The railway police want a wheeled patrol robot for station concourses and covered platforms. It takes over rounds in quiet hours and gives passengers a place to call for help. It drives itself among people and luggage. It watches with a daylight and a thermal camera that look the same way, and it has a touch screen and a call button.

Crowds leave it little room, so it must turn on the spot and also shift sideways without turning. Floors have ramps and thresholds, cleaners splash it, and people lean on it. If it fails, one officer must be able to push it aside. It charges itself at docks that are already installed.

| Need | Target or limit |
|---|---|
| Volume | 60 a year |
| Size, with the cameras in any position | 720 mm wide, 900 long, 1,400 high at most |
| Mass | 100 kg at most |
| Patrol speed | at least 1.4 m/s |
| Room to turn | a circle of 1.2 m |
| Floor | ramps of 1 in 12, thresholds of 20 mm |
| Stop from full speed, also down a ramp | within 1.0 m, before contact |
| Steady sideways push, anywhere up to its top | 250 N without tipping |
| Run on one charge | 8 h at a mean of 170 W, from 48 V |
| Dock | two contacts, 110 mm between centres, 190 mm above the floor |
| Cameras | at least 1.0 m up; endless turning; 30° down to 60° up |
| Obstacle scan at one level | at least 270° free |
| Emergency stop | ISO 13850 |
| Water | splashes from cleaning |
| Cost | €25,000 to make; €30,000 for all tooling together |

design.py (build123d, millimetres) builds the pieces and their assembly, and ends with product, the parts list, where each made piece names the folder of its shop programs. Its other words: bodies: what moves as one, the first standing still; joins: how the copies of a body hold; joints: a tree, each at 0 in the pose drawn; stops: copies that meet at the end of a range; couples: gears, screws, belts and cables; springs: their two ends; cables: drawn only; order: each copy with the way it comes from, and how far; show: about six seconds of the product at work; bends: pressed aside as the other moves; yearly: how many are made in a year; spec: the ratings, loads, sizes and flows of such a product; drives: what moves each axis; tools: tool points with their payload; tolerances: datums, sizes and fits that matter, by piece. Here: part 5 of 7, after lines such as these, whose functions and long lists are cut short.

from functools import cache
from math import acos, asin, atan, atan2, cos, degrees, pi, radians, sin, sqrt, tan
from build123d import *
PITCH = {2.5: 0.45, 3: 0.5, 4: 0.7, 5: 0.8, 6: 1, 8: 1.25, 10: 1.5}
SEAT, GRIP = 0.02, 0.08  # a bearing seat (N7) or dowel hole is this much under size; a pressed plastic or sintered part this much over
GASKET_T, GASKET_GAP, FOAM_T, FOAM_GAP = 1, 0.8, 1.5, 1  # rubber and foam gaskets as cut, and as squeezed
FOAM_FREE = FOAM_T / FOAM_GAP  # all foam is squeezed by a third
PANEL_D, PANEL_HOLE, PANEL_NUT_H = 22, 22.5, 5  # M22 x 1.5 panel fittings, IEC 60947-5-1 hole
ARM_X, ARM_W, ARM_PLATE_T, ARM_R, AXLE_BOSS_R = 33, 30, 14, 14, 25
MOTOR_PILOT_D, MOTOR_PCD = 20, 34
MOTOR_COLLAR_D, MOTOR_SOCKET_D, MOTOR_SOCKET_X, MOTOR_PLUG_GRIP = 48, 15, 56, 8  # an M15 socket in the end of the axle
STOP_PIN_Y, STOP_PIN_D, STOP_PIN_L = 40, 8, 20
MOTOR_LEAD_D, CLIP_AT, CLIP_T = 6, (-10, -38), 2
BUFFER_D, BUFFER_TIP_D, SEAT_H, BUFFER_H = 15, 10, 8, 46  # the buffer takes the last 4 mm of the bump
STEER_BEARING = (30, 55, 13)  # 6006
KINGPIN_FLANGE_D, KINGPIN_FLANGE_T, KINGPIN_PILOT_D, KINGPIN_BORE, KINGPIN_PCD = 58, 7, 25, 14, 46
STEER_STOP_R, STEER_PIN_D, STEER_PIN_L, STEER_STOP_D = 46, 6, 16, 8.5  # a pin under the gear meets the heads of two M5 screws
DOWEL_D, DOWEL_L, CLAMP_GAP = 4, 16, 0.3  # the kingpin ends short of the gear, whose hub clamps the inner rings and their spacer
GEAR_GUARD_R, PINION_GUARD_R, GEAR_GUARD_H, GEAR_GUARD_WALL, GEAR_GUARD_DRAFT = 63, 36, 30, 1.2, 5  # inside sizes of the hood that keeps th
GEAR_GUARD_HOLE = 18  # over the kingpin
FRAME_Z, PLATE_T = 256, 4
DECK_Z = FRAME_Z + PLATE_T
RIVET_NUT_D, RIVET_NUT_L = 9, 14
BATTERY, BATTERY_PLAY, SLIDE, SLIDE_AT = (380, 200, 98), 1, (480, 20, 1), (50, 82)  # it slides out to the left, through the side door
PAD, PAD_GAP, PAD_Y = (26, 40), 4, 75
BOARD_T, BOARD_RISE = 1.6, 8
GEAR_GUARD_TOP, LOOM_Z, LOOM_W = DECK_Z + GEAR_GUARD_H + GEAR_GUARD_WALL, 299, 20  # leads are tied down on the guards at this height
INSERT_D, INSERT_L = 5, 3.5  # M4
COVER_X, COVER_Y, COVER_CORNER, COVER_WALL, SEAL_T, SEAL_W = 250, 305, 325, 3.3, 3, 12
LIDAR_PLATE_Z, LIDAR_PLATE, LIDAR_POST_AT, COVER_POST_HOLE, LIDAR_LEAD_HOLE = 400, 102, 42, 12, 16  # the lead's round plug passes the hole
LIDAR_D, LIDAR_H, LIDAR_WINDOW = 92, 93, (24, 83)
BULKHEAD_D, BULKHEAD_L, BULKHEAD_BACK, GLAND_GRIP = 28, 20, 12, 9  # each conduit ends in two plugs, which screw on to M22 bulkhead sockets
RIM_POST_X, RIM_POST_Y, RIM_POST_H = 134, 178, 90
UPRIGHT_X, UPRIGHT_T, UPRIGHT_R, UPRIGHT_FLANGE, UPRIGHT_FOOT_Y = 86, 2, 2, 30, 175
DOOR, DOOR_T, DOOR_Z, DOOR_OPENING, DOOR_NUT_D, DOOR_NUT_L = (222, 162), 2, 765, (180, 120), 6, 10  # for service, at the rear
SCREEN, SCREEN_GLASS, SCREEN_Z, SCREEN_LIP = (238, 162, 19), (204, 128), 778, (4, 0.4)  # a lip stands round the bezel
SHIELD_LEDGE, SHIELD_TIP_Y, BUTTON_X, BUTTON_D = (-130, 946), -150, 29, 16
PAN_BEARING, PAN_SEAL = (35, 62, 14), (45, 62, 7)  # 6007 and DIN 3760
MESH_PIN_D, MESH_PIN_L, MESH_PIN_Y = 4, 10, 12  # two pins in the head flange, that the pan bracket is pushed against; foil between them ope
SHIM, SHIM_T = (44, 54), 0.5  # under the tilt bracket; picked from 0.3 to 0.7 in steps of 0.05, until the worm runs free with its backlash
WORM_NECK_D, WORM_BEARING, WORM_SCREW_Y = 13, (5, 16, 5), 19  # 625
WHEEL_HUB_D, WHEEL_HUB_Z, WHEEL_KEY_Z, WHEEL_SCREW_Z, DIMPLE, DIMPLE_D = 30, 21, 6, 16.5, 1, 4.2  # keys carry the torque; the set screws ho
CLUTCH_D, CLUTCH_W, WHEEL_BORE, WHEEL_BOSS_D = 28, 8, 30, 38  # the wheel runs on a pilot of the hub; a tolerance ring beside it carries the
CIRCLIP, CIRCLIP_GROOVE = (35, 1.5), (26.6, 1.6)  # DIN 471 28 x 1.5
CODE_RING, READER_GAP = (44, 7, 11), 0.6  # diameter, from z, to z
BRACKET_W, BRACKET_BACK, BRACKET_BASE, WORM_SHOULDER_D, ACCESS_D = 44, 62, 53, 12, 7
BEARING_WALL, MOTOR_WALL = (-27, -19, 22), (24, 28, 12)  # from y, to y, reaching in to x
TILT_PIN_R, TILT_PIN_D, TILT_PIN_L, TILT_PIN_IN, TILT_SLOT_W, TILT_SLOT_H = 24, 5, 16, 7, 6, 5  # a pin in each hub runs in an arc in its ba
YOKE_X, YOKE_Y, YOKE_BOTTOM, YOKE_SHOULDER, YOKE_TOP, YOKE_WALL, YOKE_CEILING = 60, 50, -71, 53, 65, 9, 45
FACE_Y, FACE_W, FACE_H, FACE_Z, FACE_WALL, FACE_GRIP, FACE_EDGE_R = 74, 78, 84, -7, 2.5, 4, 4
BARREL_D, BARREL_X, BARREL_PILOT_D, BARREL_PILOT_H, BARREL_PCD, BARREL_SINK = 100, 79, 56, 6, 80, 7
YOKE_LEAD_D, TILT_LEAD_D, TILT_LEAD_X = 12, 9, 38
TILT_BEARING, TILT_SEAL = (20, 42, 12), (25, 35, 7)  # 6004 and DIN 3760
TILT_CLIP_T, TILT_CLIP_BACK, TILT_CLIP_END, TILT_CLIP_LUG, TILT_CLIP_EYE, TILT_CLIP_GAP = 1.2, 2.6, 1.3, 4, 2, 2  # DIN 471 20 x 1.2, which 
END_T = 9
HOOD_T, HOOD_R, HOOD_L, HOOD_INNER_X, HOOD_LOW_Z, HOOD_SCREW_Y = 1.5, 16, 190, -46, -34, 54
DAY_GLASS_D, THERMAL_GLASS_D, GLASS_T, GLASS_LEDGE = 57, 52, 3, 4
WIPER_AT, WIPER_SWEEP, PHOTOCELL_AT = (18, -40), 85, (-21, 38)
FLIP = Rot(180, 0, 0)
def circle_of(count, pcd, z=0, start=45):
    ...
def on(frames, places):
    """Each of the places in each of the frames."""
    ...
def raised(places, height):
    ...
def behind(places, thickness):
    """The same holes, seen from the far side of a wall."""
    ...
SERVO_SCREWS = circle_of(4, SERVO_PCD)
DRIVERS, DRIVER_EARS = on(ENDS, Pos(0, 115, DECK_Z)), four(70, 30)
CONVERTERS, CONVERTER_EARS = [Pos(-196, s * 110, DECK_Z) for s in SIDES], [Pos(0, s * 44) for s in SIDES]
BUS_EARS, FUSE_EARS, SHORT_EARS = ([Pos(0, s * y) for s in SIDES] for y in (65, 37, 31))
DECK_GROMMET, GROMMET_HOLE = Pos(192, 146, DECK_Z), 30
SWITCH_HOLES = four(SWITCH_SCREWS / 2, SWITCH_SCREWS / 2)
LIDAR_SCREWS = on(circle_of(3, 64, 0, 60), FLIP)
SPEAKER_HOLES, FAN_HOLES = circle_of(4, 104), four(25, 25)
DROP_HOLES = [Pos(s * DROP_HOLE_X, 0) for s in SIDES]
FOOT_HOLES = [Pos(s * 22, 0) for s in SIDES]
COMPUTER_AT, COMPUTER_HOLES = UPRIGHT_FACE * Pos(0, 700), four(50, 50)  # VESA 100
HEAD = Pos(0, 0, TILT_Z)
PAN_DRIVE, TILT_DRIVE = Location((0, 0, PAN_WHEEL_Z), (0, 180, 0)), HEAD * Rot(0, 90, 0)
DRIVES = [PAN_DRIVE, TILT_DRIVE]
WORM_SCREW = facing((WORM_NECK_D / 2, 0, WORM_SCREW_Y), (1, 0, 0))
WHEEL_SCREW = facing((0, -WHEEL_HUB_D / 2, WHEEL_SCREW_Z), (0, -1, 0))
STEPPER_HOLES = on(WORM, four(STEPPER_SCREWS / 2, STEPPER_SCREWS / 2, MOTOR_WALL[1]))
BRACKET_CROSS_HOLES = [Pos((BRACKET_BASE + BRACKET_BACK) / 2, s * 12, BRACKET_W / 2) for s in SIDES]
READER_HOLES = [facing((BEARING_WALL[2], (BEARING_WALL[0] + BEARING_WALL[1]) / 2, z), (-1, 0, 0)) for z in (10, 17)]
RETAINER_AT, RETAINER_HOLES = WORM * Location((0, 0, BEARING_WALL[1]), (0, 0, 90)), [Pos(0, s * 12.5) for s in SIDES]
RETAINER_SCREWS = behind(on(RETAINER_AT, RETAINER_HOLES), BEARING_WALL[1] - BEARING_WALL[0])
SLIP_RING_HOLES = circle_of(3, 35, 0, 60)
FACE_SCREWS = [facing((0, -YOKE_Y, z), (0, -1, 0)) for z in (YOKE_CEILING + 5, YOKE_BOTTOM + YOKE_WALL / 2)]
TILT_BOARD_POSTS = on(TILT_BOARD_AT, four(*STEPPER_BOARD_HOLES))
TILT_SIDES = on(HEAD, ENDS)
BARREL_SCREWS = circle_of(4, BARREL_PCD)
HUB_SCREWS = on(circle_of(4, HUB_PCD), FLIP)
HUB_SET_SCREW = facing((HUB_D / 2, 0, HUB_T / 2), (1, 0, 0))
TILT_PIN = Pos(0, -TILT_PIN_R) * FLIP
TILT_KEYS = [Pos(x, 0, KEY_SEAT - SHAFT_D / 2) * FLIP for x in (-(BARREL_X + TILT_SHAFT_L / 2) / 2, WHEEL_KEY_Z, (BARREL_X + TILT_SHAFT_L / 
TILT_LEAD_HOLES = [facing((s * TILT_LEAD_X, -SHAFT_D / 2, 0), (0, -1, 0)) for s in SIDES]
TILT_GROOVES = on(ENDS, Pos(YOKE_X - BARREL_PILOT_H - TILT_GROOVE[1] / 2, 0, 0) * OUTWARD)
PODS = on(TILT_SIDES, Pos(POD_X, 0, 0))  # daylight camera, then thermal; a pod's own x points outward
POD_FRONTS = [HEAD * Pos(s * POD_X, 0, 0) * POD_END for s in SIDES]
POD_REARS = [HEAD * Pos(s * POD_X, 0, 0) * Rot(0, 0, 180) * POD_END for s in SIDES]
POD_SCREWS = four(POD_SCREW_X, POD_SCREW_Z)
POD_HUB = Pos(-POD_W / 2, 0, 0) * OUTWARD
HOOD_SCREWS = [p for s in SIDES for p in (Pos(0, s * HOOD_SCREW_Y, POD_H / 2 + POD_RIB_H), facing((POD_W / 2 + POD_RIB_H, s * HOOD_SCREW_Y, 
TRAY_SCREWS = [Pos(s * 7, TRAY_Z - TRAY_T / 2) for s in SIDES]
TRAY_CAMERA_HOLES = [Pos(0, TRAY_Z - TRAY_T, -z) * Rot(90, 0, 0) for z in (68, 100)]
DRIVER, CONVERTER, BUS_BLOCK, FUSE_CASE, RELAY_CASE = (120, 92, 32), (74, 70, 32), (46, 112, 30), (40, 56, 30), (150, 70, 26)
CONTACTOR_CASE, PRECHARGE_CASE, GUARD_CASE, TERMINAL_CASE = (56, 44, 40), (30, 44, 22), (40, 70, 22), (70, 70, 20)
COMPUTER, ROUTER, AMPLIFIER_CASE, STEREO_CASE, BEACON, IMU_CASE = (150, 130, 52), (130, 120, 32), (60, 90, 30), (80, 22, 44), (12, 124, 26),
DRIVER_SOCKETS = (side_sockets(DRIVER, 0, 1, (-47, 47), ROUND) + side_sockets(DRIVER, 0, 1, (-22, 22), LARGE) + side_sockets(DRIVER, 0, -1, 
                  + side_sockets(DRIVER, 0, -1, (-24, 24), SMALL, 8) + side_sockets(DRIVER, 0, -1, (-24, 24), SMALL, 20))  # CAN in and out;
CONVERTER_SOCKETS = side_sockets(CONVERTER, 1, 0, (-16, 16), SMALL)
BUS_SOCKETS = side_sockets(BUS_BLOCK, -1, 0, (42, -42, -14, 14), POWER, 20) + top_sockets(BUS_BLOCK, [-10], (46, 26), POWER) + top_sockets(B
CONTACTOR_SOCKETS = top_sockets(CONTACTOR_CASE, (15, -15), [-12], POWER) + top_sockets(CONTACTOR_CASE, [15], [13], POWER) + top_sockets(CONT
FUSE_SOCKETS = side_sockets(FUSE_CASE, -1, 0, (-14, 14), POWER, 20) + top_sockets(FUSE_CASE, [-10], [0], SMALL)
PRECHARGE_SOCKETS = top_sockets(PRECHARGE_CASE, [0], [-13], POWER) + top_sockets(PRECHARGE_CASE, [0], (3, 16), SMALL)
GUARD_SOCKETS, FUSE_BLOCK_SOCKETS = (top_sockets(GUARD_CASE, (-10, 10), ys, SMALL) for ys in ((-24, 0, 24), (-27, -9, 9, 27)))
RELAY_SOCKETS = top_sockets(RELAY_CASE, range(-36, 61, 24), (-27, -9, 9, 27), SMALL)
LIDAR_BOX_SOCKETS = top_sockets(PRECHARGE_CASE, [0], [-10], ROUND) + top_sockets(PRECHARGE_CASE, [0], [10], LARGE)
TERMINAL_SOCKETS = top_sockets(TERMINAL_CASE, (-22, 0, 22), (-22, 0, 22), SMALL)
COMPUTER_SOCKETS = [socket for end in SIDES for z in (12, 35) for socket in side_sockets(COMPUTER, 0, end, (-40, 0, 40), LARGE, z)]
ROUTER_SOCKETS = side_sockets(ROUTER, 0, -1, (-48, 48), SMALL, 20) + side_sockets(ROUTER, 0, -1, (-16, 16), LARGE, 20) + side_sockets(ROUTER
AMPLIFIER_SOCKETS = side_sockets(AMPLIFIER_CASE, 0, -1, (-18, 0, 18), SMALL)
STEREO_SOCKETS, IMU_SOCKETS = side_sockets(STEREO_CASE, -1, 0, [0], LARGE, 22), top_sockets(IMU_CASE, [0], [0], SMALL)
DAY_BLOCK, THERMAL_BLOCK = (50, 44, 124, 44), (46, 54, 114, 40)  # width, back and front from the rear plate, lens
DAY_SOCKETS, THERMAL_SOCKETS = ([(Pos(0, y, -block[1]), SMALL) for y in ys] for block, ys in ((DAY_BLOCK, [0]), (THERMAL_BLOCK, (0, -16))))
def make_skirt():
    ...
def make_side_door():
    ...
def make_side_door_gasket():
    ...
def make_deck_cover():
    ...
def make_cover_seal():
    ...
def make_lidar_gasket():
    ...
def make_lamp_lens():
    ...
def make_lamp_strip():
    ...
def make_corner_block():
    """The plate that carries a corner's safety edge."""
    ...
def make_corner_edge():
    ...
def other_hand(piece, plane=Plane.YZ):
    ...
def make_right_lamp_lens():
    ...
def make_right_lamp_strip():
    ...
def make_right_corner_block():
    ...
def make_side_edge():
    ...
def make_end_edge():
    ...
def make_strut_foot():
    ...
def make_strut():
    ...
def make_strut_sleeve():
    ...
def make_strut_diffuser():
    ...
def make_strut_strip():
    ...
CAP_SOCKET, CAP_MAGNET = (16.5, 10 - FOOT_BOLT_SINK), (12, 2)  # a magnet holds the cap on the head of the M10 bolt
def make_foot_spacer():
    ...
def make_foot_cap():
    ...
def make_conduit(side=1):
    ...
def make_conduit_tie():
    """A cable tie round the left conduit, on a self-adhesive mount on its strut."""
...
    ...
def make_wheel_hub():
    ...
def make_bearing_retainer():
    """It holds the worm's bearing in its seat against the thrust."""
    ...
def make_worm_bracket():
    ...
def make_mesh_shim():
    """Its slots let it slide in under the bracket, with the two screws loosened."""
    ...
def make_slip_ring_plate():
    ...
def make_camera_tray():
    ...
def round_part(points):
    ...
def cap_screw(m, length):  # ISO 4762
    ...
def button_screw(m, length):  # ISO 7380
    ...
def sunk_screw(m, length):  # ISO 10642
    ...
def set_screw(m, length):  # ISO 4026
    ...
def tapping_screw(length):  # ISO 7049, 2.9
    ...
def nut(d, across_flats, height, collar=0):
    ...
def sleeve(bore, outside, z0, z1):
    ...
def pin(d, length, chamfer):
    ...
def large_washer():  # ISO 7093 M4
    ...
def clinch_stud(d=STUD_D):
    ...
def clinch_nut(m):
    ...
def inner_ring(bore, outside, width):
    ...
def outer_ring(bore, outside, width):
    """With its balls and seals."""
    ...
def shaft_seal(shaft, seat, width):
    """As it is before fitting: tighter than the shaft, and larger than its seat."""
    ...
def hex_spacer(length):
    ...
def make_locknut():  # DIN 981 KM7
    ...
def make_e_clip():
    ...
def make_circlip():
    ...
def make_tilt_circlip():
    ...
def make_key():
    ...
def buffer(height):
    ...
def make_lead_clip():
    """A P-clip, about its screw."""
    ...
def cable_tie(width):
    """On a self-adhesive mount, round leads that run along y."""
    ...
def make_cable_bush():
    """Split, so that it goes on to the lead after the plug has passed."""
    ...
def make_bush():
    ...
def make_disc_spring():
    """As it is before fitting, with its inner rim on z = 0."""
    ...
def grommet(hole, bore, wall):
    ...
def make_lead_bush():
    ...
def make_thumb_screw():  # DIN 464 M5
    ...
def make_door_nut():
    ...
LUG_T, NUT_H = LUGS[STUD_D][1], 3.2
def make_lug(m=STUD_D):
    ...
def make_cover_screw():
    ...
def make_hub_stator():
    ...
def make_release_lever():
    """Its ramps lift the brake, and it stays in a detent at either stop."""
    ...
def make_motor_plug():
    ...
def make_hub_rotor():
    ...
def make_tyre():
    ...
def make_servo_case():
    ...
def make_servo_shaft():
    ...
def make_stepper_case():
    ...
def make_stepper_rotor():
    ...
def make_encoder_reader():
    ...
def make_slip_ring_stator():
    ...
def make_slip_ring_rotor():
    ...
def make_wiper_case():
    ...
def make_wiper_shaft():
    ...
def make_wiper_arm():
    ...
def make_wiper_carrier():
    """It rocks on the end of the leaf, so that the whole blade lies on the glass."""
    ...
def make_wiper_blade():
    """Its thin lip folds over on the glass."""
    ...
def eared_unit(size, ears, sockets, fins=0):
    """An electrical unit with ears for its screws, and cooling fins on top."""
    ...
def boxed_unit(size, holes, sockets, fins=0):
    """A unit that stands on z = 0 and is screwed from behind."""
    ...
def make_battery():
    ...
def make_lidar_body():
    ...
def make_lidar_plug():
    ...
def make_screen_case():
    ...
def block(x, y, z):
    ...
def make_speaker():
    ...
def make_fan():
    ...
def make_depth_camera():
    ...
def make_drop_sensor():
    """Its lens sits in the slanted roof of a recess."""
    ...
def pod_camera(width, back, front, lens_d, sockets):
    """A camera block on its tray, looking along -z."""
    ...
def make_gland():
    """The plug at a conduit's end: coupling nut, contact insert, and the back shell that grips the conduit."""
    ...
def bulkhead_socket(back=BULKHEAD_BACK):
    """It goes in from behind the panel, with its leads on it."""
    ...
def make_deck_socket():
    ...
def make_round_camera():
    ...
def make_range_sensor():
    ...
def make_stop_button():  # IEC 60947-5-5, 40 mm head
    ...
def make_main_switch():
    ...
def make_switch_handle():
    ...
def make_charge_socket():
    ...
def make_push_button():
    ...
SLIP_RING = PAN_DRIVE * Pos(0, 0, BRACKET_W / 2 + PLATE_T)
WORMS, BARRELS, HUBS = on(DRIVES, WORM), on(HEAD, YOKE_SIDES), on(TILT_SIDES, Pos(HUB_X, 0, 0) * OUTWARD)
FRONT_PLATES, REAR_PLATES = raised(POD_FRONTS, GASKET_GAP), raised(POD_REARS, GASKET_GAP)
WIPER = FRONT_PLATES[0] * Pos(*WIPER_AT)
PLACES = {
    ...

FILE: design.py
    "Slip ring rotor": [SLIP_RING],
    "Slip ring screw": on(raised(SLIP_RING, 3), SLIP_RING_HOLES),
    "Pan drive screw": on(PAN_DRIVE, raised(BRACKET_CROSS_HOLES, PLATE_T)),
    # Worm drives, pan and then tilt
    "Worm bracket": DRIVES,
    "Worm": WORMS,
    "Worm bearing inner ring": raised(WORMS, CLIP_Z),
    "Worm bearing outer ring": raised(WORMS, CLIP_Z),
    "Worm clip": raised(WORMS, CLIP_Z - 0.72),
    "Worm set screw": on(WORMS, raised(WORM_SCREW, -0.5)),
    "Stepper": raised(WORMS, MOTOR_WALL[1]),
    "Stepper rotor": raised(WORMS, MOTOR_WALL[1]),

    "Stepper screw": on(DRIVES, behind(STEPPER_HOLES, MOTOR_WALL[1] - MOTOR_WALL[0])),
    "Worm wheel": DRIVES,
    "Wheel hub": DRIVES,
    "Wheel set screw": on(DRIVES, WHEEL_SCREW),
    "Clutch ring": DRIVES,
    "Wheel circlip": raised(DRIVES, -CLUTCH_W - CIRCLIP[1] - 0.05),
    "Bearing retainer": on(DRIVES, RETAINER_AT),
    "Retainer screw": on(DRIVES, RETAINER_SCREWS),
    "Encoder ring": DRIVES,
    "Encoder reader": DRIVES,
    "Reader screw": on(DRIVES, raised(READER_HOLES, 8)),
    # Head
    "Yoke": [HEAD],
    "Mesh shim": raised(HEAD, -BRACKET_BACK - SHIM_T),
    "Tilt drive screw": on(HEAD, raised(YOKE_DRIVE_HOLES, -2)),
    "Tilt shaft": [HEAD],
    "Tilt key": on(HEAD, TILT_KEYS),
    "Shaft grommet": on(HEAD, TILT_LEAD_HOLES),
    "Tilt circlip": on(HEAD, raised(TILT_GROOVES, -TILT_CLIP_T / 2)),
    "Barrel": BARRELS,
    "Tilt bearing inner ring": raised(BARRELS, -BARREL_PILOT_H),
    "Tilt bearing outer ring": raised(BARRELS, -BARREL_PILOT_H),
    "Tilt seal": raised(BARRELS, BARREL_SEAL),
    "Barrel screw": on(raised(BARRELS, BARREL_H - BARREL_SINK), BARREL_SCREWS),
    "Head cover": TILT_SIDES,
    "Head cover screw": on(TILT_SIDES, raised(FACE_SCREWS, FACE_GRIP)),
    "Head gasket": on(TILT_SIDES, Plane.XZ.offset(YOKE_Y).location),
    "Tilt board screw": on(HEAD, raised(TILT_BOARD_POSTS, BOARD_T)),
    "Tilt hub": HUBS,
    "Tilt stop pin": on(HUBS, raised(TILT_PIN, -TILT_PIN_IN)),
    "Hub set screw": on(HUBS, HUB_SET_SCREW),
    "Camera housing": PODS,
    "Hub screw": on(on(PODS, POD_HUB), HUB_SCREWS),
    "Housing gasket": raised(POD_FRONTS + POD_REARS, (GASKET_GAP - GASKET_T) / 2),
    "Day plate": FRONT_PLATES[:1],
    "Thermal plate": FRONT_PLATES[1:],
    "Rear plate": REAR_PLATES,
    "End plate screw": on(raised(FRONT_PLATES + REAR_PLATES, END_T - END_SINK), POD_SCREWS),
    "Day window": raised(FRONT_PLATES[0], END_T - GLASS_T),
    "Thermal window": raised(FRONT_PLATES[1], END_T - GLASS_T),
    "Photocell": on(FRONT_PLATES[1], Pos(*PHOTOCELL_AT)),
    "Camera tray": REAR_PLATES,
    "Tray screw": on(REAR_PLATES, raised(TRAY_SCREWS, END_T - END_SINK)),
    "Day camera": REAR_PLATES[:1],
    "Thermal camera": REAR_PLATES[1:],
    "Camera screw": on(REAR_PLATES, TRAY_CAMERA_HOLES),
    "Wiper motor": [WIPER],
    "Wiper shaft": [WIPER],
    "Wiper arm": [WIPER],
    "Wiper carrier": [WIPER],
    "Wiper blade": [WIPER],
    "Hood": PODS,
    "Hood screw": on(PODS, raised(HOOD_SCREWS, HOOD_T)),
}


def copies(name, piece):
    return [place * piece for place in PLACES[name]]


if __name__ == "__main__":
    assembly = Compound(children=[
        *copies("Side rail", make_side_rail()),  # Side rail
        *copies("Cross tube", make_cross_tube()),  # Cross tube
        *copies("Hanger", make_hanger()),  # Hanger
        *copies("Sill", make_sill()),  # Sill
        *copies("Corner stay", make_corner_stay()),  # Corner stay
        *copies("Axle plate", make_axle_plate()),  # Axle plate
        *copies("Strut post", make_strut_post()),  # Strut post
        *copies("Rail rivet nut", sleeve(6, RIVET_NUT_D, -RIVET_NUT_L, 0)),  # Rail rivet nut
        *copies("Sill rivet nut", sleeve(6, RIVET_NUT_D, -RIVET_NUT_L, 0)),  # Sill rivet nut
        *copies("Fork", make_fork()),  # Fork
        *copies("Mirrored fork", make_mirrored_fork()),  # Mirrored fork
        *copies("Kingpin", make_kingpin()),  # Kingpin
        *copies("Kingpin screw", cap_screw(6, 14)),  # Kingpin screw
        *copies("Steering housing", make_steering_housing()),  # Steering housing
        *copies("Kingpin bearing inner ring", inner_ring(*STEER_BEARING)),  # Kingpin bearing inner ring
        *copies("Kingpin bearing outer ring", outer_ring(*STEER_BEARING)),  # Kingpin bearing outer ring
        *copies("Kingpin spacer", make_kingpin_spacer()),  # Kingpin spacer
        *copies("Housing screw", cap_screw(5, 14)),  # Housing screw
        *copies("Steering stop screw", cap_screw(5, 6)),  # Steering stop screw
        *copies("Steering gear", make_steering_gear()),  # Steering gear
        *copies("Steering stop pin", pin(STEER_PIN_D, STEER_PIN_L, 0.6)),  # Steering stop pin
        *copies("Cable bush", make_cable_bush()),  # Cable bush
        *copies("Gear dowel", pin(DOWEL_D, DOWEL_L, 0.4)),  # Gear dowel
        *copies("Gear screw", cap_screw(4, 25)),  # Gear screw
        *copies("Steering servo", make_servo_case()),  # Steering servo
        *copies("Steering servo shaft", make_servo_shaft()),  # Steering servo shaft
        *copies("Servo screw", cap_screw(4, 10)),  # Servo screw
        *copies("Steering pinion", make_steering_pinion()),  # Steering pinion
        *copies("Pinion set screw", set_screw(5, 6)),  # Pinion set screw
        *copies("Gear guard", make_gear_guard()),  # Gear guard
        *copies("Guard washer", large_washer()),  # Guard washer
        *copies("Guard screw", button_screw(4, 6)),  # Guard screw
        *copies("Guard grommet", grommet(GEAR_GUARD_HOLE, KINGPIN_BORE, GEAR_GUARD_WALL)),  # Guard grommet
        *copies("Lead tie", cable_tie(MOTOR_LEAD_D)),  # Lead tie
        *copies("Loom tie", cable_tie(LOOM_W)),  # Loom tie
        *copies("Swing arm", make_swing_arm()),  # Swing arm
        *copies("Mirrored swing arm", make_mirrored_swing_arm()),  # Mirrored swing arm
        *copies("Arm bush", make_bush()),  # Arm bush
        *copies("Friction spring", make_disc_spring()),  # Friction spring
        *copies("Pivot pin", make_pivot_pin()),  # Pivot pin
        *copies("Pivot nut", nut(PIN_THREAD, 16, 8.4, 3)),  # Pivot nut
        *copies("Droop pin", pin(STOP_PIN_D, STOP_PIN_L, 0.8)),  # Droop pin
        *copies("Bump pin", pin(STOP_PIN_D, STOP_PIN_L, 0.8)),  # Bump pin
        *copies("Mudguard", make_mudguard()),  # Mudguard
        *copies("Mudguard screw", button_screw(4, 8)),  # Mudguard screw
        *copies("Lead clip", make_lead_clip()),  # Lead clip
        *copies("Lead clip screw", button_screw(4, 10)),  # Lead clip screw
        *copies("Spring", make_spring()),  # Spring
        *copies("Spring seat", buffer(SEAT_H)),  # Spring seat
        *copies("Bump stop", buffer(BUFFER_H)),  # Bump stop
        *copies("Hub motor stator", make_hub_stator()),  # Hub motor stator
        *copies("Hub motor rotor", make_hub_rotor()),  # Hub motor rotor
        *copies("Release lever", make_release_lever()),  # Release lever
        *copies("Tyre", make_tyre()),  # Tyre
        *copies("Hub motor screw", cap_screw(5, 16)),  # Hub motor screw
        *copies("Motor plug", make_motor_plug()),  # Motor plug
        *copies("Belly pan", make_belly_pan()),  # Belly pan
        *copies("Belly clinch nut", clinch_nut(5)),  # Belly clinch nut
        *copies("Belly screw", button_screw(6, 14)),  # Belly screw
        *copies("Battery slide", block(*SLIDE)),  # Battery slide
        *copies("Battery", make_battery()),  # Battery
        *copies("Battery chock", make_battery_chock()),  # Battery chock
        *copies("Chock screw", make_thumb_screw()),  # Chock screw
        *copies("Battery strap", make_battery_strap()),  # Battery strap
        *copies("Battery pad", block(*PAD, FOAM_FREE * PAD_GAP)),  # Battery pad
        *copies("Strap screw", button_screw(6, 14)),  # Strap screw
        *copies("Deck plate", make_deck_plate()),  # Deck plate
        *copies("Deck screw", button_screw(6, 16)),  # Deck screw
        *copies("Grommet", grommet(GROMMET_HOLE, 24, PLATE_T)),  # Grommet
        *copies("Deck clip", make_lead_clip()),  # Deck clip
        *copies("Deck clip screw", button_screw(4, 8)),  # Deck clip screw
        *copies("Wheel driver", eared_unit(DRIVER, DRIVER_EARS, DRIVER_SOCKETS, 9)),  # Wheel driver
        *copies("Converter 24 V", eared_unit(CONVERTER, CONVERTER_EARS, CONVERTER_SOCKETS, 7)),  # Converter 24 V
        *copies("Converter 12 V", eared_unit(CONVERTER, CONVERTER_EARS, CONVERTER_SOCKETS, 7)),  # Converter 12 V
        *copies("Fuse block", eared_unit(GUARD_CASE, CONVERTER_EARS, FUSE_BLOCK_SOCKETS)),  # Fuse block
        *copies("Bus bar", eared_unit(BUS_BLOCK, BUS_EARS, BUS_SOCKETS)),  # Bus bar
        *copies("Bonding stud", clinch_stud(BONDING_D)),  # Bonding stud
        *copies("Bonding lug", make_lug(BONDING_D)),  # Bonding lug
        *copies("Bonding nut", nut(BONDING_D, 10, 5.2, 1.8)),  # Bonding nut
        *copies("Charge guard", eared_unit(GUARD_CASE, CONVERTER_EARS, GUARD_SOCKETS)),  # Charge guard
        *copies("Contactor", eared_unit(CONTACTOR_CASE, SHORT_EARS, CONTACTOR_SOCKETS)),  # Contactor
        *copies("Precharge relay", eared_unit(PRECHARGE_CASE, SHORT_EARS, PRECHARGE_SOCKETS)),  # Precharge relay
        *copies("Fuse holder", eared_unit(FUSE_CASE, FUSE_EARS, FUSE_SOCKETS)),  # Fuse holder
        *copies("Safety relay", eared_unit(RELAY_CASE, CONVERTER_EARS, RELAY_SOCKETS)),  # Safety relay
        *copies("Lidar box", eared_unit(PRECHARGE_CASE, SHORT_EARS, LIDAR_BOX_SOCKETS)),  # Lidar box
        *copies("Unit screw", cap_screw(4, 8)),  # Unit screw
        *copies("Deck standoff", sleeve(3, STANDOFF_D, 0, PLATE_T + BOARD_RISE)),  # Deck standoff
        *copies("IO board", make_io_board()),  # IO board
        *copies("Deck board screw", button_screw(3, 6)),  # Deck board screw
        *copies("Lidar post", hex_spacer(LIDAR_PLATE_Z - DECK_Z)),  # Lidar post
        *copies("Lidar post screw", button_screw(6, 12)),  # Lidar post screw
        *copies("Skirt", make_skirt()),  # Skirt
        *copies("Skirt insert", sleeve(4, INSERT_D, -INSERT_L, 0)),  # Skirt insert
        *copies("Skirt screw", button_screw(4, 5)),  # Skirt screw
        *copies("Skirt rivet nut", sleeve(6, RIVET_NUT_D, -RIVET_NUT_L, 0)),  # Skirt rivet nut
        *copies("Deck socket", make_deck_socket()),  # Deck socket
        *copies("Deck gland", make_gland()),  # Deck gland
        *copies("Main switch", make_main_switch()),  # Main switch
        *copies("Switch handle", make_switch_handle()),  # Switch handle
        *copies("Switch screw", button_screw(4, 14)),  # Switch screw
        *copies("Charge socket", make_charge_socket()),  # Charge socket
        *copies("Skirt fitting nut", nut(PANEL_D, 27, PANEL_NUT_H)),  # Skirt fitting nut
        *copies("Charge plate", make_charge_plate()),  # Charge plate
        *copies("Charge stud", clinch_stud()),  # Charge stud
        *copies("Charge plate washer", large_washer()),  # Charge plate washer
        *copies("Charge plate nut", nut(4, 7, NUT_H)),  # Charge plate nut
        *copies("Charge lug", make_lug()),  # Charge lug
        *copies("Lug nut", nut(4, 7, 3.2, 1.8)),  # Lug nut
        *copies("Blue lamp lens", make_lamp_lens()),  # Blue lamp lens
        *copies("Red lamp lens", make_right_lamp_lens()),  # Red lamp lens
        *copies("Blue lamp strip", make_lamp_strip()),  # Blue lamp strip
        *copies("Red lamp strip", make_right_lamp_strip()),  # Red lamp strip
        *copies("Side safety edge", make_side_edge()),  # Side safety edge
        *copies("End safety edge", make_end_edge()),  # End safety edge
        *copies("Corner block", make_corner_block()),  # Corner block
        *copies("Right corner block", make_right_corner_block()),  # Right corner block
        *copies("Corner safety edge", make_corner_edge()),  # Corner safety edge
        *copies("Right corner safety edge", other_hand(make_corner_edge())),  # Right corner safety edge
        *copies("Corner block washer", large_washer()),  # Corner block washer
        *copies("Corner block screw", button_screw(4, 16)),  # Corner block screw
        *copies("Corner block nut", nut(4, 7, 3.2, 1.8)),  # Corner block nut
        *copies("Side door rivet nut", make_door_nut()),  # Side door rivet nut
        *copies("Side door gasket", make_side_door_gasket()),  # Side door gasket
        *copies("Side door", make_side_door()),  # Side door
        *copies("Side door screw", button_screw(4, 10)),  # Side door screw
        *copies("Cover seal", make_cover_seal()),  # Cover seal
        *copies("Cover spacer", sleeve(6.4, 16, 0, SEAL_T)),  # Cover spacer
        *copies("Deck cover", make_deck_cover()),  # Deck cover
        *copies("Cover screw", make_cover_screw()),  # Cover screw
        *copies("Lidar grommet", sleeve(5, LIDAR_LEAD_HOLE + 1.4, -19, -8)),  # Lidar grommet
        *copies("Lidar gasket", make_lidar_gasket()),  # Lidar gasket
        *copies("Lidar plate", make_lidar_plate()),  # Lidar plate
        *copies("Lidar", make_lidar_body()),  # Lidar
        *copies("Lidar window", sleeve(LIDAR_D - 8, LIDAR_D - 1, *LIDAR_WINDOW)),  # Lidar window
        *copies("Lidar plug", make_lidar_plug()),  # Lidar plug
        *copies("Lidar screw", sunk_screw(4, 10)),  # Lidar screw
        *copies("Foot spacer", make_foot_spacer()),  # Foot spacer
        *copies("Strut foot", make_strut_foot()),  # Strut foot
        *copies("Strut", make_strut()),  # Strut
        *copies("Foot screw", cap_screw(6, 55)),  # Foot screw
        *copies("Foot bolt", cap_screw(10, 40)),  # Foot bolt
        *copies("Foot cap", make_foot_cap()),  # Foot cap
        *copies("Strut sleeve", make_strut_sleeve()),  # Strut sleeve
        *copies("Cap magnet", pin(*CAP_MAGNET, 0.2)),  # Cap magnet
        *copies("Sleeve screw", sunk_screw(3, 8)),  # Sleeve screw
        *copies("Strut light strip", make_strut_strip()),  # Strut light strip
        *copies("Strut diffuser", make_strut_diffuser()),  # Strut diffuser
        *copies("Strut screw", cap_screw(6, 14)),  # Strut screw
        *copies("Data conduit", make_conduit(1)),  # Data conduit
        *copies("Power conduit", make_conduit(-1)),  # Power conduit
        *copies("Conduit tie", make_conduit_tie()),  # Conduit tie
        *copies("Right conduit tie", other_hand(make_conduit_tie())),  # Right conduit tie
        *copies("Body floor", make_body_floor()),  # Body floor
        *copies("Floor socket", bulkhead_socket()),  # Floor socket
        *copies("Floor gland", make_gland()),  # Floor gland
        *copies("Air sensor", make_range_sensor()),  # Air sensor
        *copies("Floor fitting nut", nut(PANEL_D, 27, PANEL_NUT_H)),  # Floor fitting nut
        *copies("Loudspeaker", make_speaker()),  # Loudspeaker
        *copies("Fan", make_fan()),  # Fan
        *copies("Grille", make_grille()),  # Grille
        *copies("Grille screw", button_screw(4, 12)),  # Grille screw
        *copies("Depth camera", make_depth_camera()),  # Depth camera
        *copies("Amplifier", boxed_unit(AMPLIFIER_CASE, FOOT_HOLES, AMPLIFIER_SOCKETS, 5)),  # Amplifier
        *copies("Terminal block", boxed_unit(TERMINAL_CASE, FOOT_HOLES, TERMINAL_SOCKETS)),  # Terminal block
        *copies("IMU", boxed_unit(IMU_CASE, FOOT_HOLES, IMU_SOCKETS)),  # IMU
        *copies("Drop sensor", make_drop_sensor()),  # Drop sensor
        *copies("Floor unit screw", button_screw(4, 10)),  # Floor unit screw
        *copies("Lead bush", make_lead_bush()),  # Lead bush
        *copies("Waist washer", sleeve(6.4, 18, 0, 1.6)),  # Waist washer
        *copies("Rim post", hex_spacer(RIM_POST_H)),  # Rim post
        *copies("Rim post screw", button_screw(6, 14)),  # Rim post screw
        *copies("Waist screw", button_screw(6, 16)),  # Waist screw
        *copies("Upright", make_upright()),  # Upright
        *copies("Upright clinch nut", clinch_nut(5)),  # Upright clinch nut
        *copies("Upright screw", button_screw(5, 10)),  # Upright screw
        *copies("Brace", make_brace()),  # Brace
        *copies("Brace clinch nut", clinch_nut(4)),  # Brace clinch nut
        *copies("Brace screw", button_screw(4, 8)),  # Brace screw
        *copies("Top plate", make_top_plate()),  # Top plate
        *copies("Head pillar", make_head_pillar()),  # Head pillar
        *copies("Pillar screw", cap_screw(6, 16)),  # Pillar screw
        *copies("Computer", boxed_unit(COMPUTER, COMPUTER_HOLES, COMPUTER_SOCKETS, 13)),  # Computer
        *copies("Router", boxed_unit(ROUTER, COMPUTER_HOLES, ROUTER_SOCKETS)),  # Router
        *copies("Computer screw", button_screw(4, 8)),  # Computer screw
        *copies("Upright standoff", sleeve(3, STANDOFF_D, 0, UPRIGHT_T + BOARD_RISE)),  # Upright standoff
        *copies("Stepper board", make_stepper_board()),  # Stepper board
        *copies("Body board screw", button_screw(3, 6)),  # Body board screw
        *copies("Rim", make_rim()),  # Rim
        *copies("Visor", make_visor()),  # Visor
        *copies("Waist", make_waist()),  # Waist
        *copies("Pyramid", make_pyramid()),  # Pyramid
        *copies("Screen gasket", make_screen_gasket()),  # Screen gasket
        *copies("Screen", make_screen_case()),  # Screen
        *copies("Screen glass", block(*SCREEN_GLASS, 1.6)),  # Screen glass
        *copies("Screen washer", large_washer()),  # Screen washer
        *copies("Screen screw", button_screw(4, 12)),  # Screen screw
        *copies("Round camera", make_round_camera()),  # Round camera
        *copies("Pyramid fitting nut", nut(PANEL_D, 27, PANEL_NUT_H)),  # Pyramid fitting nut
        *copies("Door rivet nut", make_door_nut()),  # Door rivet nut
        *copies("Door gasket", make_door_gasket()),  # Door gasket
        *copies("Door", make_door()),  # Door
        *copies("Door screw", button_screw(4, 10)),  # Door screw
        *copies("Stop button", make_stop_button()),  # Stop button
        *copies("Stop button nut", nut(PANEL_D, 27, PANEL_NUT_H)),  # Stop button nut
        *copies("Reset button", make_push_button()),  # Reset button
        *copies("Reset button nut", nut(BUTTON_D, 18, 3)),  # Reset button nut
        *copies("Brow", make_brow()),  # Brow
        *copies("Antenna", block(90, 20, 2)),  # Antenna
        *copies("Shield", make_shield()),  # Shield
        *copies("Alarm button", make_push_button()),  # Alarm button
        *copies("Call button", make_push_button()),  # Call button
        *copies("Button nut", nut(BUTTON_D, 18, 3)),  # Button nut
        *copies("Shield screw", tapping_screw(9.5)),  # Shield screw
        *copies("Red band lens", make_band_lens()),  # Red band lens
        *copies("Blue band lens", make_right_band_lens()),  # Blue band lens
        *copies("Band washer", large_washer()),  # Band washer
        *copies("Band screw", button_screw(4, 12)),  # Band screw
        *copies("Beacon", block(*BEACON)),  # Beacon
        *copies("Top cap", make_top_cap()),  # Top cap
        *copies("Flange gasket", make_flange_gasket()),  # Flange gasket
        *copies("Microphone array", block(116, 9, 4)),  # Microphone array
        *copies("Head flange", make_head_flange()),  # Head flange
        *copies("Mesh pin", pin(MESH_PIN_D, MESH_PIN_L, 0.4)),  # Mesh pin
        *copies("Head washer", sleeve(6.4, 12, 0, 1.6)),  # Head washer
        *copies("Head bolt", cap_screw(6, 20)),  # Head bolt
        *copies("Pan cone", make_pan_cone()),  # Pan cone
        *copies("Cone boss", make_cone_boss()),  # Cone boss
        *copies("Cone screw", sunk_screw(5, 16)),  # Cone screw
        *copies("Pan bearing inner ring", inner_ring(*PAN_BEARING)),  # Pan bearing inner ring
        *copies("Pan bearing outer ring", outer_ring(*PAN_BEARING)),  # Pan bearing outer ring
        *copies("Pan spacer", make_pan_spacer()),  # Pan spacer
        *copies("Pan seal", shaft_seal(*PAN_SEAL)),  # Pan seal
        *copies("Pan shaft", make_pan_shaft()),  # Pan shaft
        *copies("Pan key", make_key()),  # Pan key
        *copies("Pan locknut", make_locknut()),  # Pan locknut
        *copies("Neck screw", cap_screw(5, 20)),  # Neck screw
        *copies("Slip ring plate", make_slip_ring_plate()),  # Slip ring plate
        *copies("Slip ring stator", make_slip_ring_stator()),  # Slip ring stator
        *copies("Slip ring rotor", make_slip_ring_rotor()),  # Slip ring rotor
        *copies("Slip ring screw", button_screw(3, 6)),  # Slip ring screw
        *copies("Pan drive screw", cap_screw(4, 55)),  # Pan drive screw
        *copies("Worm bracket", make_worm_bracket()),  # Worm bracket
        *copies("Worm", make_worm()),  # Worm
        *copies("Worm bearing inner ring", inner_ring(*WORM_BEARING)),  # Worm bearing inner ring
        *copies("Worm bearing outer ring", outer_ring(*WORM_BEARING)),  # Worm bearing outer ring
        *copies("Worm clip", make_e_clip()),  # Worm clip
        *copies("Worm set screw", set_screw(3, 4)),  # Worm set screw
        *copies("Stepper", make_stepper_case()),  # Stepper
        *copies("Stepper rotor", make_stepper_rotor()),  # Stepper rotor
        *copies("Stepper screw", cap_screw(3, 8)),  # Stepper screw
        *copies("Worm wheel", make_worm_wheel()),  # Worm wheel
        *copies("Wheel hub", make_wheel_hub()),  # Wheel hub
        *copies("Wheel set screw", set_screw(4, 6)),  # Wheel set screw
        *copies("Clutch ring", sleeve(CLUTCH_D - GRIP, WHEEL_BORE + GRIP, 0.5 - CLUTCH_W, -0.5)),  # Clutch ring
        *copies("Wheel circlip", make_circlip()),  # Wheel circlip
        *copies("Bearing retainer", make_bearing_retainer()),  # Bearing retainer
        *copies("Retainer screw", cap_screw(3, 12)),  # Retainer screw
        *copies("Encoder ring", sleeve(WHEEL_HUB_D + 0.1, *CODE_RING)),  # Encoder ring
        *copies("Encoder reader", make_encoder_reader()),  # Encoder reader
        *copies("Reader screw", cap_screw(2.5, 12)),  # Reader screw
        *copies("Yoke", make_yoke()),  # Yoke
        *copies("Mesh shim", make_mesh_shim()),  # Mesh shim
        *copies("Tilt drive screw", cap_screw(4, 14)),  # Tilt drive screw
        *copies("Tilt shaft", make_tilt_shaft()),  # Tilt shaft
        *copies("Tilt key", make_key()),  # Tilt key
        *copies("Shaft grommet", sleeve(TILT_LEAD_D - 2, TILT_LEAD_D + 0.3, -4, 0.5)),  # Shaft grommet
        *copies("Tilt circlip", make_tilt_circlip()),  # Tilt circlip
        *copies("Barrel", make_barrel()),  # Barrel
        *copies("Tilt bearing inner ring", inner_ring(*TILT_BEARING)),  # Tilt bearing inner ring
        *copies("Tilt bearing outer ring", outer_ring(*TILT_BEARING)),  # Tilt bearing outer ring
        *copies("Tilt seal", shaft_seal(*TILT_SEAL)),  # Tilt seal
        *copies("Barrel screw", cap_screw(4, 20)),  # Barrel screw
        *copies("Head cover", make_head_cover()),  # Head cover
        *copies("Head cover screw", cap_screw(3, 10)),  # Head cover screw
        *copies("Head gasket", make_head_gasket()),  # Head gasket

        *copies("Tilt board screw", tapping_screw(9.5)),  # Tilt board screw
        *copies("Tilt hub", make_tilt_hub()),  # Tilt hub
        *copies("Tilt stop pin", pin(TILT_PIN_D, TILT_PIN_L, 0.5)),  # Tilt stop pin
        *copies("Hub set screw", set_screw(4, 20)),  # Hub set screw
        *copies("Camera housing", make_pod()),  # Camera housing
        *copies("Hub screw", sunk_screw(3, 10)),  # Hub screw
        *copies("Housing gasket", make_pod_gasket()),  # Housing gasket
        *copies("Day plate", make_day_plate()),  # Day plate
        *copies("Thermal plate", make_thermal_plate()),  # Thermal plate
        *copies("Rear plate", make_rear_plate()),  # Rear plate
        *copies("End plate screw", cap_screw(4, 16)),  # End plate screw
        *copies("Day window", round_part([(0, 0), (DAY_GLASS_D, 0), (DAY_GLASS_D, GLASS_T), (0, GLASS_T)])),  # Day window
        *copies("Thermal window", round_part([(0, 0), (THERMAL_GLASS_D, 0), (THERMAL_GLASS_D, GLASS_T), (0, GLASS_T)])),  # Thermal window
        *copies("Photocell", round_part([(0, -4), (4.9, -4), (4.9, END_T, 1), (0, END_T)])),  # Photocell
        *copies("Camera tray", make_camera_tray()),  # Camera tray
        *copies("Tray screw", cap_screw(4, 16)),  # Tray screw
        *copies("Day camera", pod_camera(*DAY_BLOCK, DAY_SOCKETS)),  # Day camera
        *copies("Thermal camera", pod_camera(*THERMAL_BLOCK, THERMAL_SOCKETS)),  # Thermal camera
        *copies("Camera screw", button_screw(3, 14)),  # Camera screw
        *copies("Wiper motor", make_wiper_case()),  # Wiper motor
        *copies("Wiper shaft", make_wiper_shaft()),  # Wiper shaft
        *copies("Wiper arm", make_wiper_arm()),  # Wiper arm
        *copies("Wiper carrier", make_wiper_carrier()),  # Wiper carrier
        *copies("Wiper blade", make_wiper_blade()),  # Wiper blade
        *copies("Hood", make_hood()),  # Hood
        *copies("Hood screw", button_screw(3, 6)),  # Hood screw
    ])


# ---- The product

S235, S355, DC01, C45, ALLOY, STAINLESS = "mild steel S235", "structural steel S355", "steel DC01", "steel C45", "alloy steel 42CrMo4", "stainless steel 303"
AL, SHEET_AL, ABS = "aluminium 6061-T6", "aluminium 5052-H32", "ABS"


def xyz(vector):
    return [round(v, 4) + 0.0 for v in vector]


def point(place, *local):
    return xyz((place * Pos(*local)).position)


def way(place, *local):
    return xyz((place * Pos(*local)).position - place.position)


def made(folder, material, finish):
    return {"folder": folder, "material": material, "finish": finish}


def unit(name, finish, grams, threads=None, **more):
    return {"bought": name, "finish": finish, "grams": grams, **({"threads": threads} if threads else {}), **more}


def thread(place, d, length, male, pitch=None):
    return {"male": male, "d": d, "pitch": pitch or PITCH[d], "from": point(place, 0, 0, 0), "to": point(place, 0, 0, -length)}


def tapped(places, d, length, pitch=None):
    return [thread(place, d, length, False, pitch) for place in places]


def stud(d, length):
    return [thread(Pos(), d, length, True)]


def barrel(length, d=PANEL_D):
    return [thread(Pos(), d, length, True, 1.5)]


RIVET_NUT = unit("rivet nut M6, flush head", "zinc steel", 3, tapped([Pos()], 6, RIVET_NUT_L))
LARGE_WASHER = unit("large washer ISO 7093 M4", "zinc steel", 1)
DOOR_NUT = unit("rivet nut M4, flat head 9 x 1", "zinc steel", 1, tapped([Pos(0, 0, FOAM_GAP)], 4, DOOR_NUT_L + FOAM_GAP))
PANEL_NUT = unit("panel nut M22 x 1.5", "nickel", 9, tapped([Pos(0, 0, PANEL_NUT_H)], PANEL_D, PANEL_NUT_H, 1.5))
BUTTON_NUT = unit("panel nut M16 x 1.5", "nickel", 2, tapped([Pos(0, 0, 3)], BUTTON_D, 3, 1.5))
PARALLEL_KEY = unit("parallel key DIN 6885-3 A 5 x 3 x 14", "steel", 1.5, material=C45)
STEERING_SERVO = "servo actuator 48 V 100 W, 9:1 planetary, 2.8 N m, with CAN driver, two-channel STO and multi-turn absolute encoder"
HUB_MOTOR = "6.5 inch hub servo motor 48 V 150 W, 6 N m, with 1024-line sine encoder, 11-way M15 socket, and spring-applied brake 24 V with a latching, monitored hand release"
CONDUIT_PLUG = unit("circular plug M22, 4 power, 4 Ethernet and 12 signal contacts, keyed, with conduit gland", "black plastic", 30, tapped([Pos()], PANEL_D, GLAND_GRIP, 1.5))
BULKHEAD, BULKHEAD_THREAD = "bulkhead socket M22, 4 power, 4 Ethernet and 12 signal contacts, keyed", [thread(Pos(0, 0, BULKHEAD_L), PANEL_D, BULKHEAD_L, True, 1.5)]
PIECES = {
    "Side rail": made("side_rail", S235, "black paint"),
    "Cross tube": made("cross_tube", S235, "black paint"),
    "Hanger": made("hanger", S235, "black paint"),
    "Sill": made("sill", S235, "black paint"),
    "Corner stay": made("corner_stay", DC01, "black paint"),
    "Axle plate": made("axle_plate", S235, "black paint"),
    "Strut post": made("strut_post", S235, "black paint"),
    "Rail rivet nut": RIVET_NUT,
    "Sill rivet nut": RIVET_NUT,
    "Fork": made("fork", S355, "black paint"),
    "Mirrored fork": made("mirrored_fork", S355, "black paint"),
    "Kingpin": made("kingpin", C45, "zinc steel"),
    "Kingpin screw": {"bought": "ISO4762 M6x14"},
    "Steering housing": made("steering_housing", AL, "aluminium"),
    "Kingpin bearing inner ring": unit("deep groove ball bearing 6006-2RS C3, 30 x 55 x 13", "steel", 35, material="bearing steel 100Cr6"),
    "Kingpin bearing outer ring": unit("deep groove ball bearing 6006-2RS C3, 30 x 55 x 13", "steel", 81, material="bearing steel 100Cr6"),
    "Kingpin spacer": made("kingpin_spacer", AL, "aluminium"),
    "Housing screw": {"bought": "ISO4762 M5x14"},
    "Steering stop screw": {"bought": "ISO4762 M5x6"},
    "Steering gear": made("steering_gear", C45, "blackened steel"),
    "Steering stop pin": {"bought": "ISO2338 6x16"},
    "Cable bush": unit("cable bush 14 x 14, split", "black plastic", 1, material="PA6"),
    "Gear dowel": {"bought": "ISO2338 4x16"},
    "Gear screw": {"bought": "ISO4762 M4x25"},
    "Steering servo": unit(STEERING_SERVO, "black paint", 470, tapped(SERVO_SCREWS, 4, 9)),
    "Steering servo shaft": unit(STEERING_SERVO, "steel", 70),
    "Servo screw": {"bought": "ISO4762 M4x10"},
    "Steering pinion": made("steering_pinion", C45, "blackened steel"),
    "Pinion set screw": {"bought": "ISO4026 M5x6"},
    "Gear guard": made("gear_guard", ABS, "black plastic"),
    "Guard washer": LARGE_WASHER,
    "Guard screw": {"bought": "ISO7380 M4x6"},
    "Guard grommet": unit("grommet 18 x 14", "black rubber", 2, material="rubber EPDM"),
    "Lead tie": unit("cable tie 4 x 100 on a self-adhesive mount", "black plastic", 2, material="PA6"),
    "Loom tie": unit("cable tie 4 x 150 on a self-adhesive mount", "black plastic", 2, material="PA6"),
    "Swing arm": made("swing_arm", AL, "black anodised aluminium"),
    "Mirrored swing arm": made("mirrored_swing_arm", AL, "black anodised aluminium"),
    "Arm bush": unit("flanged plain bearing 16 x 18 x 12", "bronze", 7, material="sintered bronze"),
    "Friction spring": unit("disc spring DIN 2093 C 31.5 x 16.3 x 0.8", "blackened steel", 4, material="spring steel", flexible=True),
    "Pivot pin": made("pivot_pin", ALLOY, "nickel"),
    "Pivot nut": {"bought": "ISO7040 M10"},
    "Droop pin": {"bought": "ISO2338 8x20"},
    "Bump pin": {"bought": "ISO2338 8x20"},
    "Mudguard": made("mudguard", SHEET_AL, "black anodised aluminium"),
    "Mudguard screw": {"bought": "ISO7380 M4x8"},
    "Lead clip": unit("cable clamp, P-clip 6 mm", "black plastic", 1, material="PA6"),
    "Lead clip screw": {"bought": "ISO7380 M4x10"},
    "Spring": made("spring", "spring steel", "blackened steel"),
    "Spring seat": unit("rubber buffer 15 x 8 with M6 stud", "black rubber", 5, stud(6, 6)),
    "Bump stop": unit("rubber buffer 15 x 46 with M6 stud", "black rubber", 11, stud(6, 6)),
    "Hub motor stator": unit(HUB_MOTOR, "steel", 1300, tapped(circle_of(4, MOTOR_PCD, ARM_X), 5, 9) + [thread(Pos(0, 0, MOTOR_SOCKET_X), MOTOR_SOCKET_D, MOTOR_PLUG_GRIP + 2, True, 1)]),
    "Hub motor rotor": unit(HUB_MOTOR, "black paint", 950),
    "Release lever": unit(HUB_MOTOR, "black paint", 45),
    "Tyre": unit("solid tyre 176 x 52", "black rubber", 480, material="rubber NR"),
    "Hub motor screw": {"bought": "ISO4762 M5x16", "finish": "blackened steel"},
    "Motor plug": unit("angled circular plug M15, 3 power and 8 signal contacts, keyed", "black plastic", 18, tapped([Pos()], MOTOR_SOCKET_D, MOTOR_PLUG_GRIP, 1)),
    "Belly pan": made("belly_pan", SHEET_AL, "black paint"),
    "Belly clinch nut": {"bought": "CLINCH M5"},
    "Belly screw": {"bought": "ISO7380 M6x14"},
    "Battery slide": unit("self-adhesive nylon slide tape 20 x 1, 480 long", "white plastic", 11, material="PA6"),
    "Battery": unit("lithium battery pack 48 V 40 Ah, 13 x 8 cells 21700, with BMS: protection board, thermistor, shunt and charge gauge on CAN; handle and SB50 plug", "#24509a plastic", 10500),
    "Battery chock": made("battery_chock", SHEET_AL, "aluminium"),
    "Chock screw": unit("knurled thumb screw DIN 464 M5 x 8", "zinc steel", 14, stud(5, 8)),
    "Battery strap": made("battery_strap", SHEET_AL, "aluminium"),
    "Battery pad": unit("self-adhesive foam pad 26 x 40 x 6", "black foam", 1, material="foam"),
    "Strap screw": {"bought": "ISO7380 M6x14"},
    "Deck plate": made("deck_plate", AL, "aluminium"),
    "Deck screw": {"bought": "ISO7380 M6x16"},
    "Grommet": unit("grommet 30 x 24", "black rubber", 4, material="rubber EPDM"),
    "Deck clip": unit("cable clamp, P-clip 6 mm", "black plastic", 1, material="PA6"),
    "Deck clip screw": {"bought": "ISO7380 M4x8"},
    "Wheel driver": unit("dual hub servo driver 48 V, 2 x 15 A, CAN, with two-channel STO, a separate 24 V brake supply, brake outputs that hold at half voltage, encoder outputs and two 48 V outlets limited to 7.5 A", "black paint", 420),
    "Converter 24 V": unit("DC converter 48 V to 24 V 10 A", "aluminium", 290),
    "Converter 12 V": unit("DC converter 48 V to 12 V 10 A", "aluminium", 290),
    "Fuse block": unit("electronic fuse block, six ways: 24 V 6 A, 3 A and 2 A; 12 V 6 A, 3 A and 2 A", "grey plastic", 80),
    "Bus bar": unit("fused distribution block 80 A, covered, with side fuses: 2 x 25 A, 2 x 7.5 A and 5 A, 58 V", "grey plastic", 170),
    "Bonding stud": {"bought": "STUD M6x20"},
    "Bonding lug": unit("ring terminal DIN 46234 6-10", "nickel", 3, material="copper"),
    "Bonding nut": {"bought": "ISO7040 M6"},
    "Charge guard": unit("charge inlet module 80 V 20 A, with an ideal diode for each inlet, a 5 V pilot for the dock and a two-channel charger-present contact", "black plastic", 90),
    "Contactor": unit("DC contactor 48 V 80 A with mirror contact, coil 12 V", "black plastic", 190),
    "Precharge relay": unit("precharge relay 60 V with 22 ohm 50 W resistor and self-resetting 3 A fuse, coil 12 V", "black plastic", 55),
    "Fuse holder": unit("battery fuse holder 58 V with side fuses: 60 A main and 15 A charging", "black plastic", 80),
    "Safety relay": unit("programmable safety relay 12 V, two channels, with speed monitor for four encoders, STO outputs, two pairs of 6 A contacts, monitored reset, "
                         "contactor feedback, sensor port and safe CAN", "#e8c020 plastic", 340),
    "Lidar box": unit("lidar interface box 12 V, round socket to RJ45", "black plastic", 45),
    "Unit screw": {"bought": "ISO4762 M4x8"},
    "Deck standoff": {"bought": "STANDOFF M3x12"},
    "IO board": made("io_board", "FR4", "green plastic"),
    "Deck board screw": {"bought": "ISO7380 M3x6"},
    "Lidar post": unit("hexagon spacer M6 x 140", "aluminium", 31, tapped([FLIP, Pos(0, 0, LIDAR_PLATE_Z - DECK_Z)], 6, 12)),
    "Lidar post screw": {"bought": "ISO7380 M6x12"},
    "Skirt": made("skirt", ABS, "white plastic"),
    "Skirt insert": {"bought": "INSERT M4x3.5"},
    "Skirt screw": {"bought": "ISO7380 M4x5"},
    "Skirt rivet nut": RIVET_NUT,
    "Deck socket": unit(f"angled {BULKHEAD}", "black plastic", 35, BULKHEAD_THREAD),
    "Deck gland": CONDUIT_PLUG,
    "Main switch": unit("rotary main switch, DC isolator 60 V 63 A, for rear mounting on a 36 square, with M6 studs", "black plastic", 220, tapped(SWITCH_HOLES, 4, 9)),
    "Switch handle": unit("isolator knob on a sealed 48 x 48 plate", "red plastic", 20),
    "Switch screw": {"bought": "ISO7380 M4x14", "finish": "stainless steel"},
    "Charge socket": unit("charging socket 60 V 15 A with cap", "black plastic", 30, barrel(24)),
    "Skirt fitting nut": PANEL_NUT,
    "Charge plate": made("charge_plate", "copper", "nickel"),
    "Charge stud": {"bought": "STUD M4x20"},
    "Charge plate washer": LARGE_WASHER,
    "Charge plate nut": {"bought": "ISO4032 M4"},
    "Charge lug": unit("ring terminal DIN 46234 4-2.5", "nickel", 1, material="copper"),  # between two nuts, so that no plastic carries its contact force
    "Lug nut": {"bought": "ISO10511 M4"},
    "Blue lamp lens": made("lamp_lens", "resin", "#8fd8ff translucent plastic"),
    "Red lamp lens": made("right_lamp_lens", "resin", "#ff6a7a translucent plastic"),
    "Blue lamp strip": unit("self-flashing LED strip 12 V 2 W, red and blue", "white plastic", 8),
    "Red lamp strip": unit("self-flashing LED strip 12 V 2 W, blue and red", "white plastic", 8),
    "Side safety edge": unit("safety contact edge 15 x 11, self-adhesive, 635 long", "black rubber", 95, material="rubber EPDM"),
    "End safety edge": unit("safety contact edge 15 x 11, self-adhesive, 520 long", "black rubber", 78, material="rubber EPDM"),
    "Corner block": made("corner_block", "PA12", "black plastic"),
    "Right corner block": made("right_corner_block", "PA12", "black plastic"),
    "Corner safety edge": unit("safety contact edge 21 x 10, self-adhesive, bent for a left corner", "black rubber", 20, material="rubber EPDM"),
    "Right corner safety edge": unit("safety contact edge 21 x 10, self-adhesive, bent for a right corner", "black rubber", 20, material="rubber EPDM"),
    "Corner block washer": LARGE_WASHER,
    "Corner block screw": {"bought": "ISO7380 M4x16", "finish": "stainless steel"},
    "Corner block nut": {"bought": "ISO10511 M4"},
    "Side door rivet nut": DOOR_NUT,
    "Side door gasket": made("side_door_gasket", "foam", "black foam"),
    "Side door": made("side_door", SHEET_AL, "white paint"),
    "Side door screw": {"bought": "ISO7380 M4x10", "finish": "stainless steel"},
    "Cover seal": unit("foam sealing tape 12 x 4.5", "light grey foam", 18, material="foam"),
    "Cover spacer": unit("self-adhesive spacer 16 x 6.4 x 3", "black plastic", 1, material="PA6"),
    "Deck cover": made("deck_cover", ABS, "white plastic"),
    "Cover screw": unit("coin-slot cover screw M6 x 18 with sealing lip", "black plastic", 12, stud(6, 18)),
    "Lidar grommet": unit("sealing grommet 16 x 5, split", "black rubber", 1, material="rubber EPDM"),
    "Lidar gasket": made("lidar_gasket", "foam", "black foam"),
    "Lidar plate": made("lidar_plate", AL, "black anodised aluminium"),
    "Lidar": unit("16-channel lidar 12 V 10 W, Ethernet", "aluminium", 740, tapped(LIDAR_SCREWS, 4, 9)),
    "Lidar window": unit("16-channel lidar 12 V 10 W, Ethernet", "black plastic", 70),
    "Lidar plug": unit("16-channel lidar 12 V 10 W, Ethernet", "black plastic", 25),
    "Lidar screw": {"bought": "ISO10642 M4x10"},
    "Foot spacer": made("foot_spacer", AL, "white paint"),
    "Strut foot": made("strut_foot", AL, "aluminium"),
    "Strut": made("strut", AL, "aluminium"),
    "Foot screw": {"bought": "ISO4762 M6x55"},
    "Foot bolt": {"bought": "ISO4762 M10x40"},
    "Foot cap": made("foot_cap", ABS, "#1c8fe0 plastic"),
    "Strut sleeve": made("strut_sleeve", ABS, "#1c8fe0 plastic"),
    "Cap magnet": {"bought": "MAGNET 12x2"},
    "Sleeve screw": {"bought": "ISO10642 M3x8"},
    "Strut light strip": unit("LED strip 12 V 2 W, white", "white plastic", 5),
    "Strut diffuser": made("strut_diffuser", "acrylic", "white translucent plastic"),
    "Strut screw": {"bought": "ISO4762 M6x14"},
    "Data conduit": unit("corrugated conduit 21 x 16, left", "black plastic", 25, material="PA6"),
    "Power conduit": unit("corrugated conduit 21 x 16, right", "black plastic", 25, material="PA6"),
    "Conduit tie": unit("cable tie 7 wide on a self-adhesive mount, left", "black plastic", 2, material="PA6"),
    "Right conduit tie": unit("cable tie 7 wide on a self-adhesive mount, right", "black plastic", 2, material="PA6"),
    "Body floor": made("body_floor", AL, "white paint"),
    "Floor socket": unit(BULKHEAD, "black plastic", 25, BULKHEAD_THREAD),
    "Floor gland": CONDUIT_PLUG,
    "Air sensor": unit("smoke and temperature probe M22, 12 V", "black plastic", 35, barrel(26)),
    "Floor fitting nut": PANEL_NUT,
    "Loudspeaker": unit("waterproof loudspeaker 8 ohm 15 W", "black plastic", 330, tapped(on(SPEAKER_HOLES, FLIP), 4, 7)),
    "Fan": unit("fan 12 V 2 W, 60 x 20", "black plastic", 50, tapped(on(FAN_HOLES, FLIP), 4, 20)),
    "Grille": made("grille", AL, "black anodised aluminium"),
    "Grille screw": {"bought": "ISO7380 M4x12", "finish": "blackened steel"},
    "Depth camera": unit("active stereo depth camera with 850 nm dot projector, USB 5 V", "black plastic", 120, tapped(on(FOOT_HOLES, FLIP), 4, 9)),
    "Amplifier": unit("audio amplifier 24 V 20 W", "black paint", 160, tapped(on(FOOT_HOLES, FLIP), 4, 9)),
    "Terminal block": unit("distribution block with electronic fuses: 24 V 3 A and 2 A, 12 V 2 x 3 A, and a through way for the switched 24 V", "grey plastic", 90, tapped(on(FOOT_HOLES, FLIP), 4, 9)),
    "IMU": unit("inertial measurement unit, six axes, USB 5 V", "black paint", 25, tapped(on(FOOT_HOLES, FLIP), 4, 9)),
    "Drop sensor": unit("safe time-of-flight depth sensor 12 V 2 W, 110 x 70 degrees, 60 ms, with switched protective fields for drops and obstacles", "black plastic", 55, tapped(on(DROP_HOLES, FLIP), 4, 9)),
    "Floor unit screw": {"bought": "ISO7380 M4x10"},
    "Lead bush": unit("cable bush 9 x 4, flanged, split", "black plastic", 1, material="PA6"),
    "Waist washer": unit("large washer ISO 7093 M6", "zinc steel", 3),
    "Rim post": unit("hexagon spacer M6 x 90", "aluminium", 20, tapped([FLIP, Pos(0, 0, RIM_POST_H)], 6, 12)),
    "Rim post screw": {"bought": "ISO7380 M6x14"},
    "Waist screw": {"bought": "ISO7380 M6x16"},
    "Upright": made("upright", SHEET_AL, "aluminium"),
    "Upright clinch nut": {"bought": "CLINCH M5"},
    "Upright screw": {"bought": "ISO7380 M5x10"},
    "Brace": made("brace", SHEET_AL, "aluminium"),
    "Brace clinch nut": {"bought": "CLINCH M4"},
    "Brace screw": {"bought": "ISO7380 M4x8"},
    "Top plate": made("top_plate", AL, "aluminium"),
    "Head pillar": made("head_pillar", AL, "aluminium"),
    "Pillar screw": {"bought": "ISO4762 M6x16"},
    "Computer": unit("fanless computer 24 V 40 W with video storage", "black paint", 1150, tapped(on(COMPUTER_HOLES, FLIP), 4, 9)),
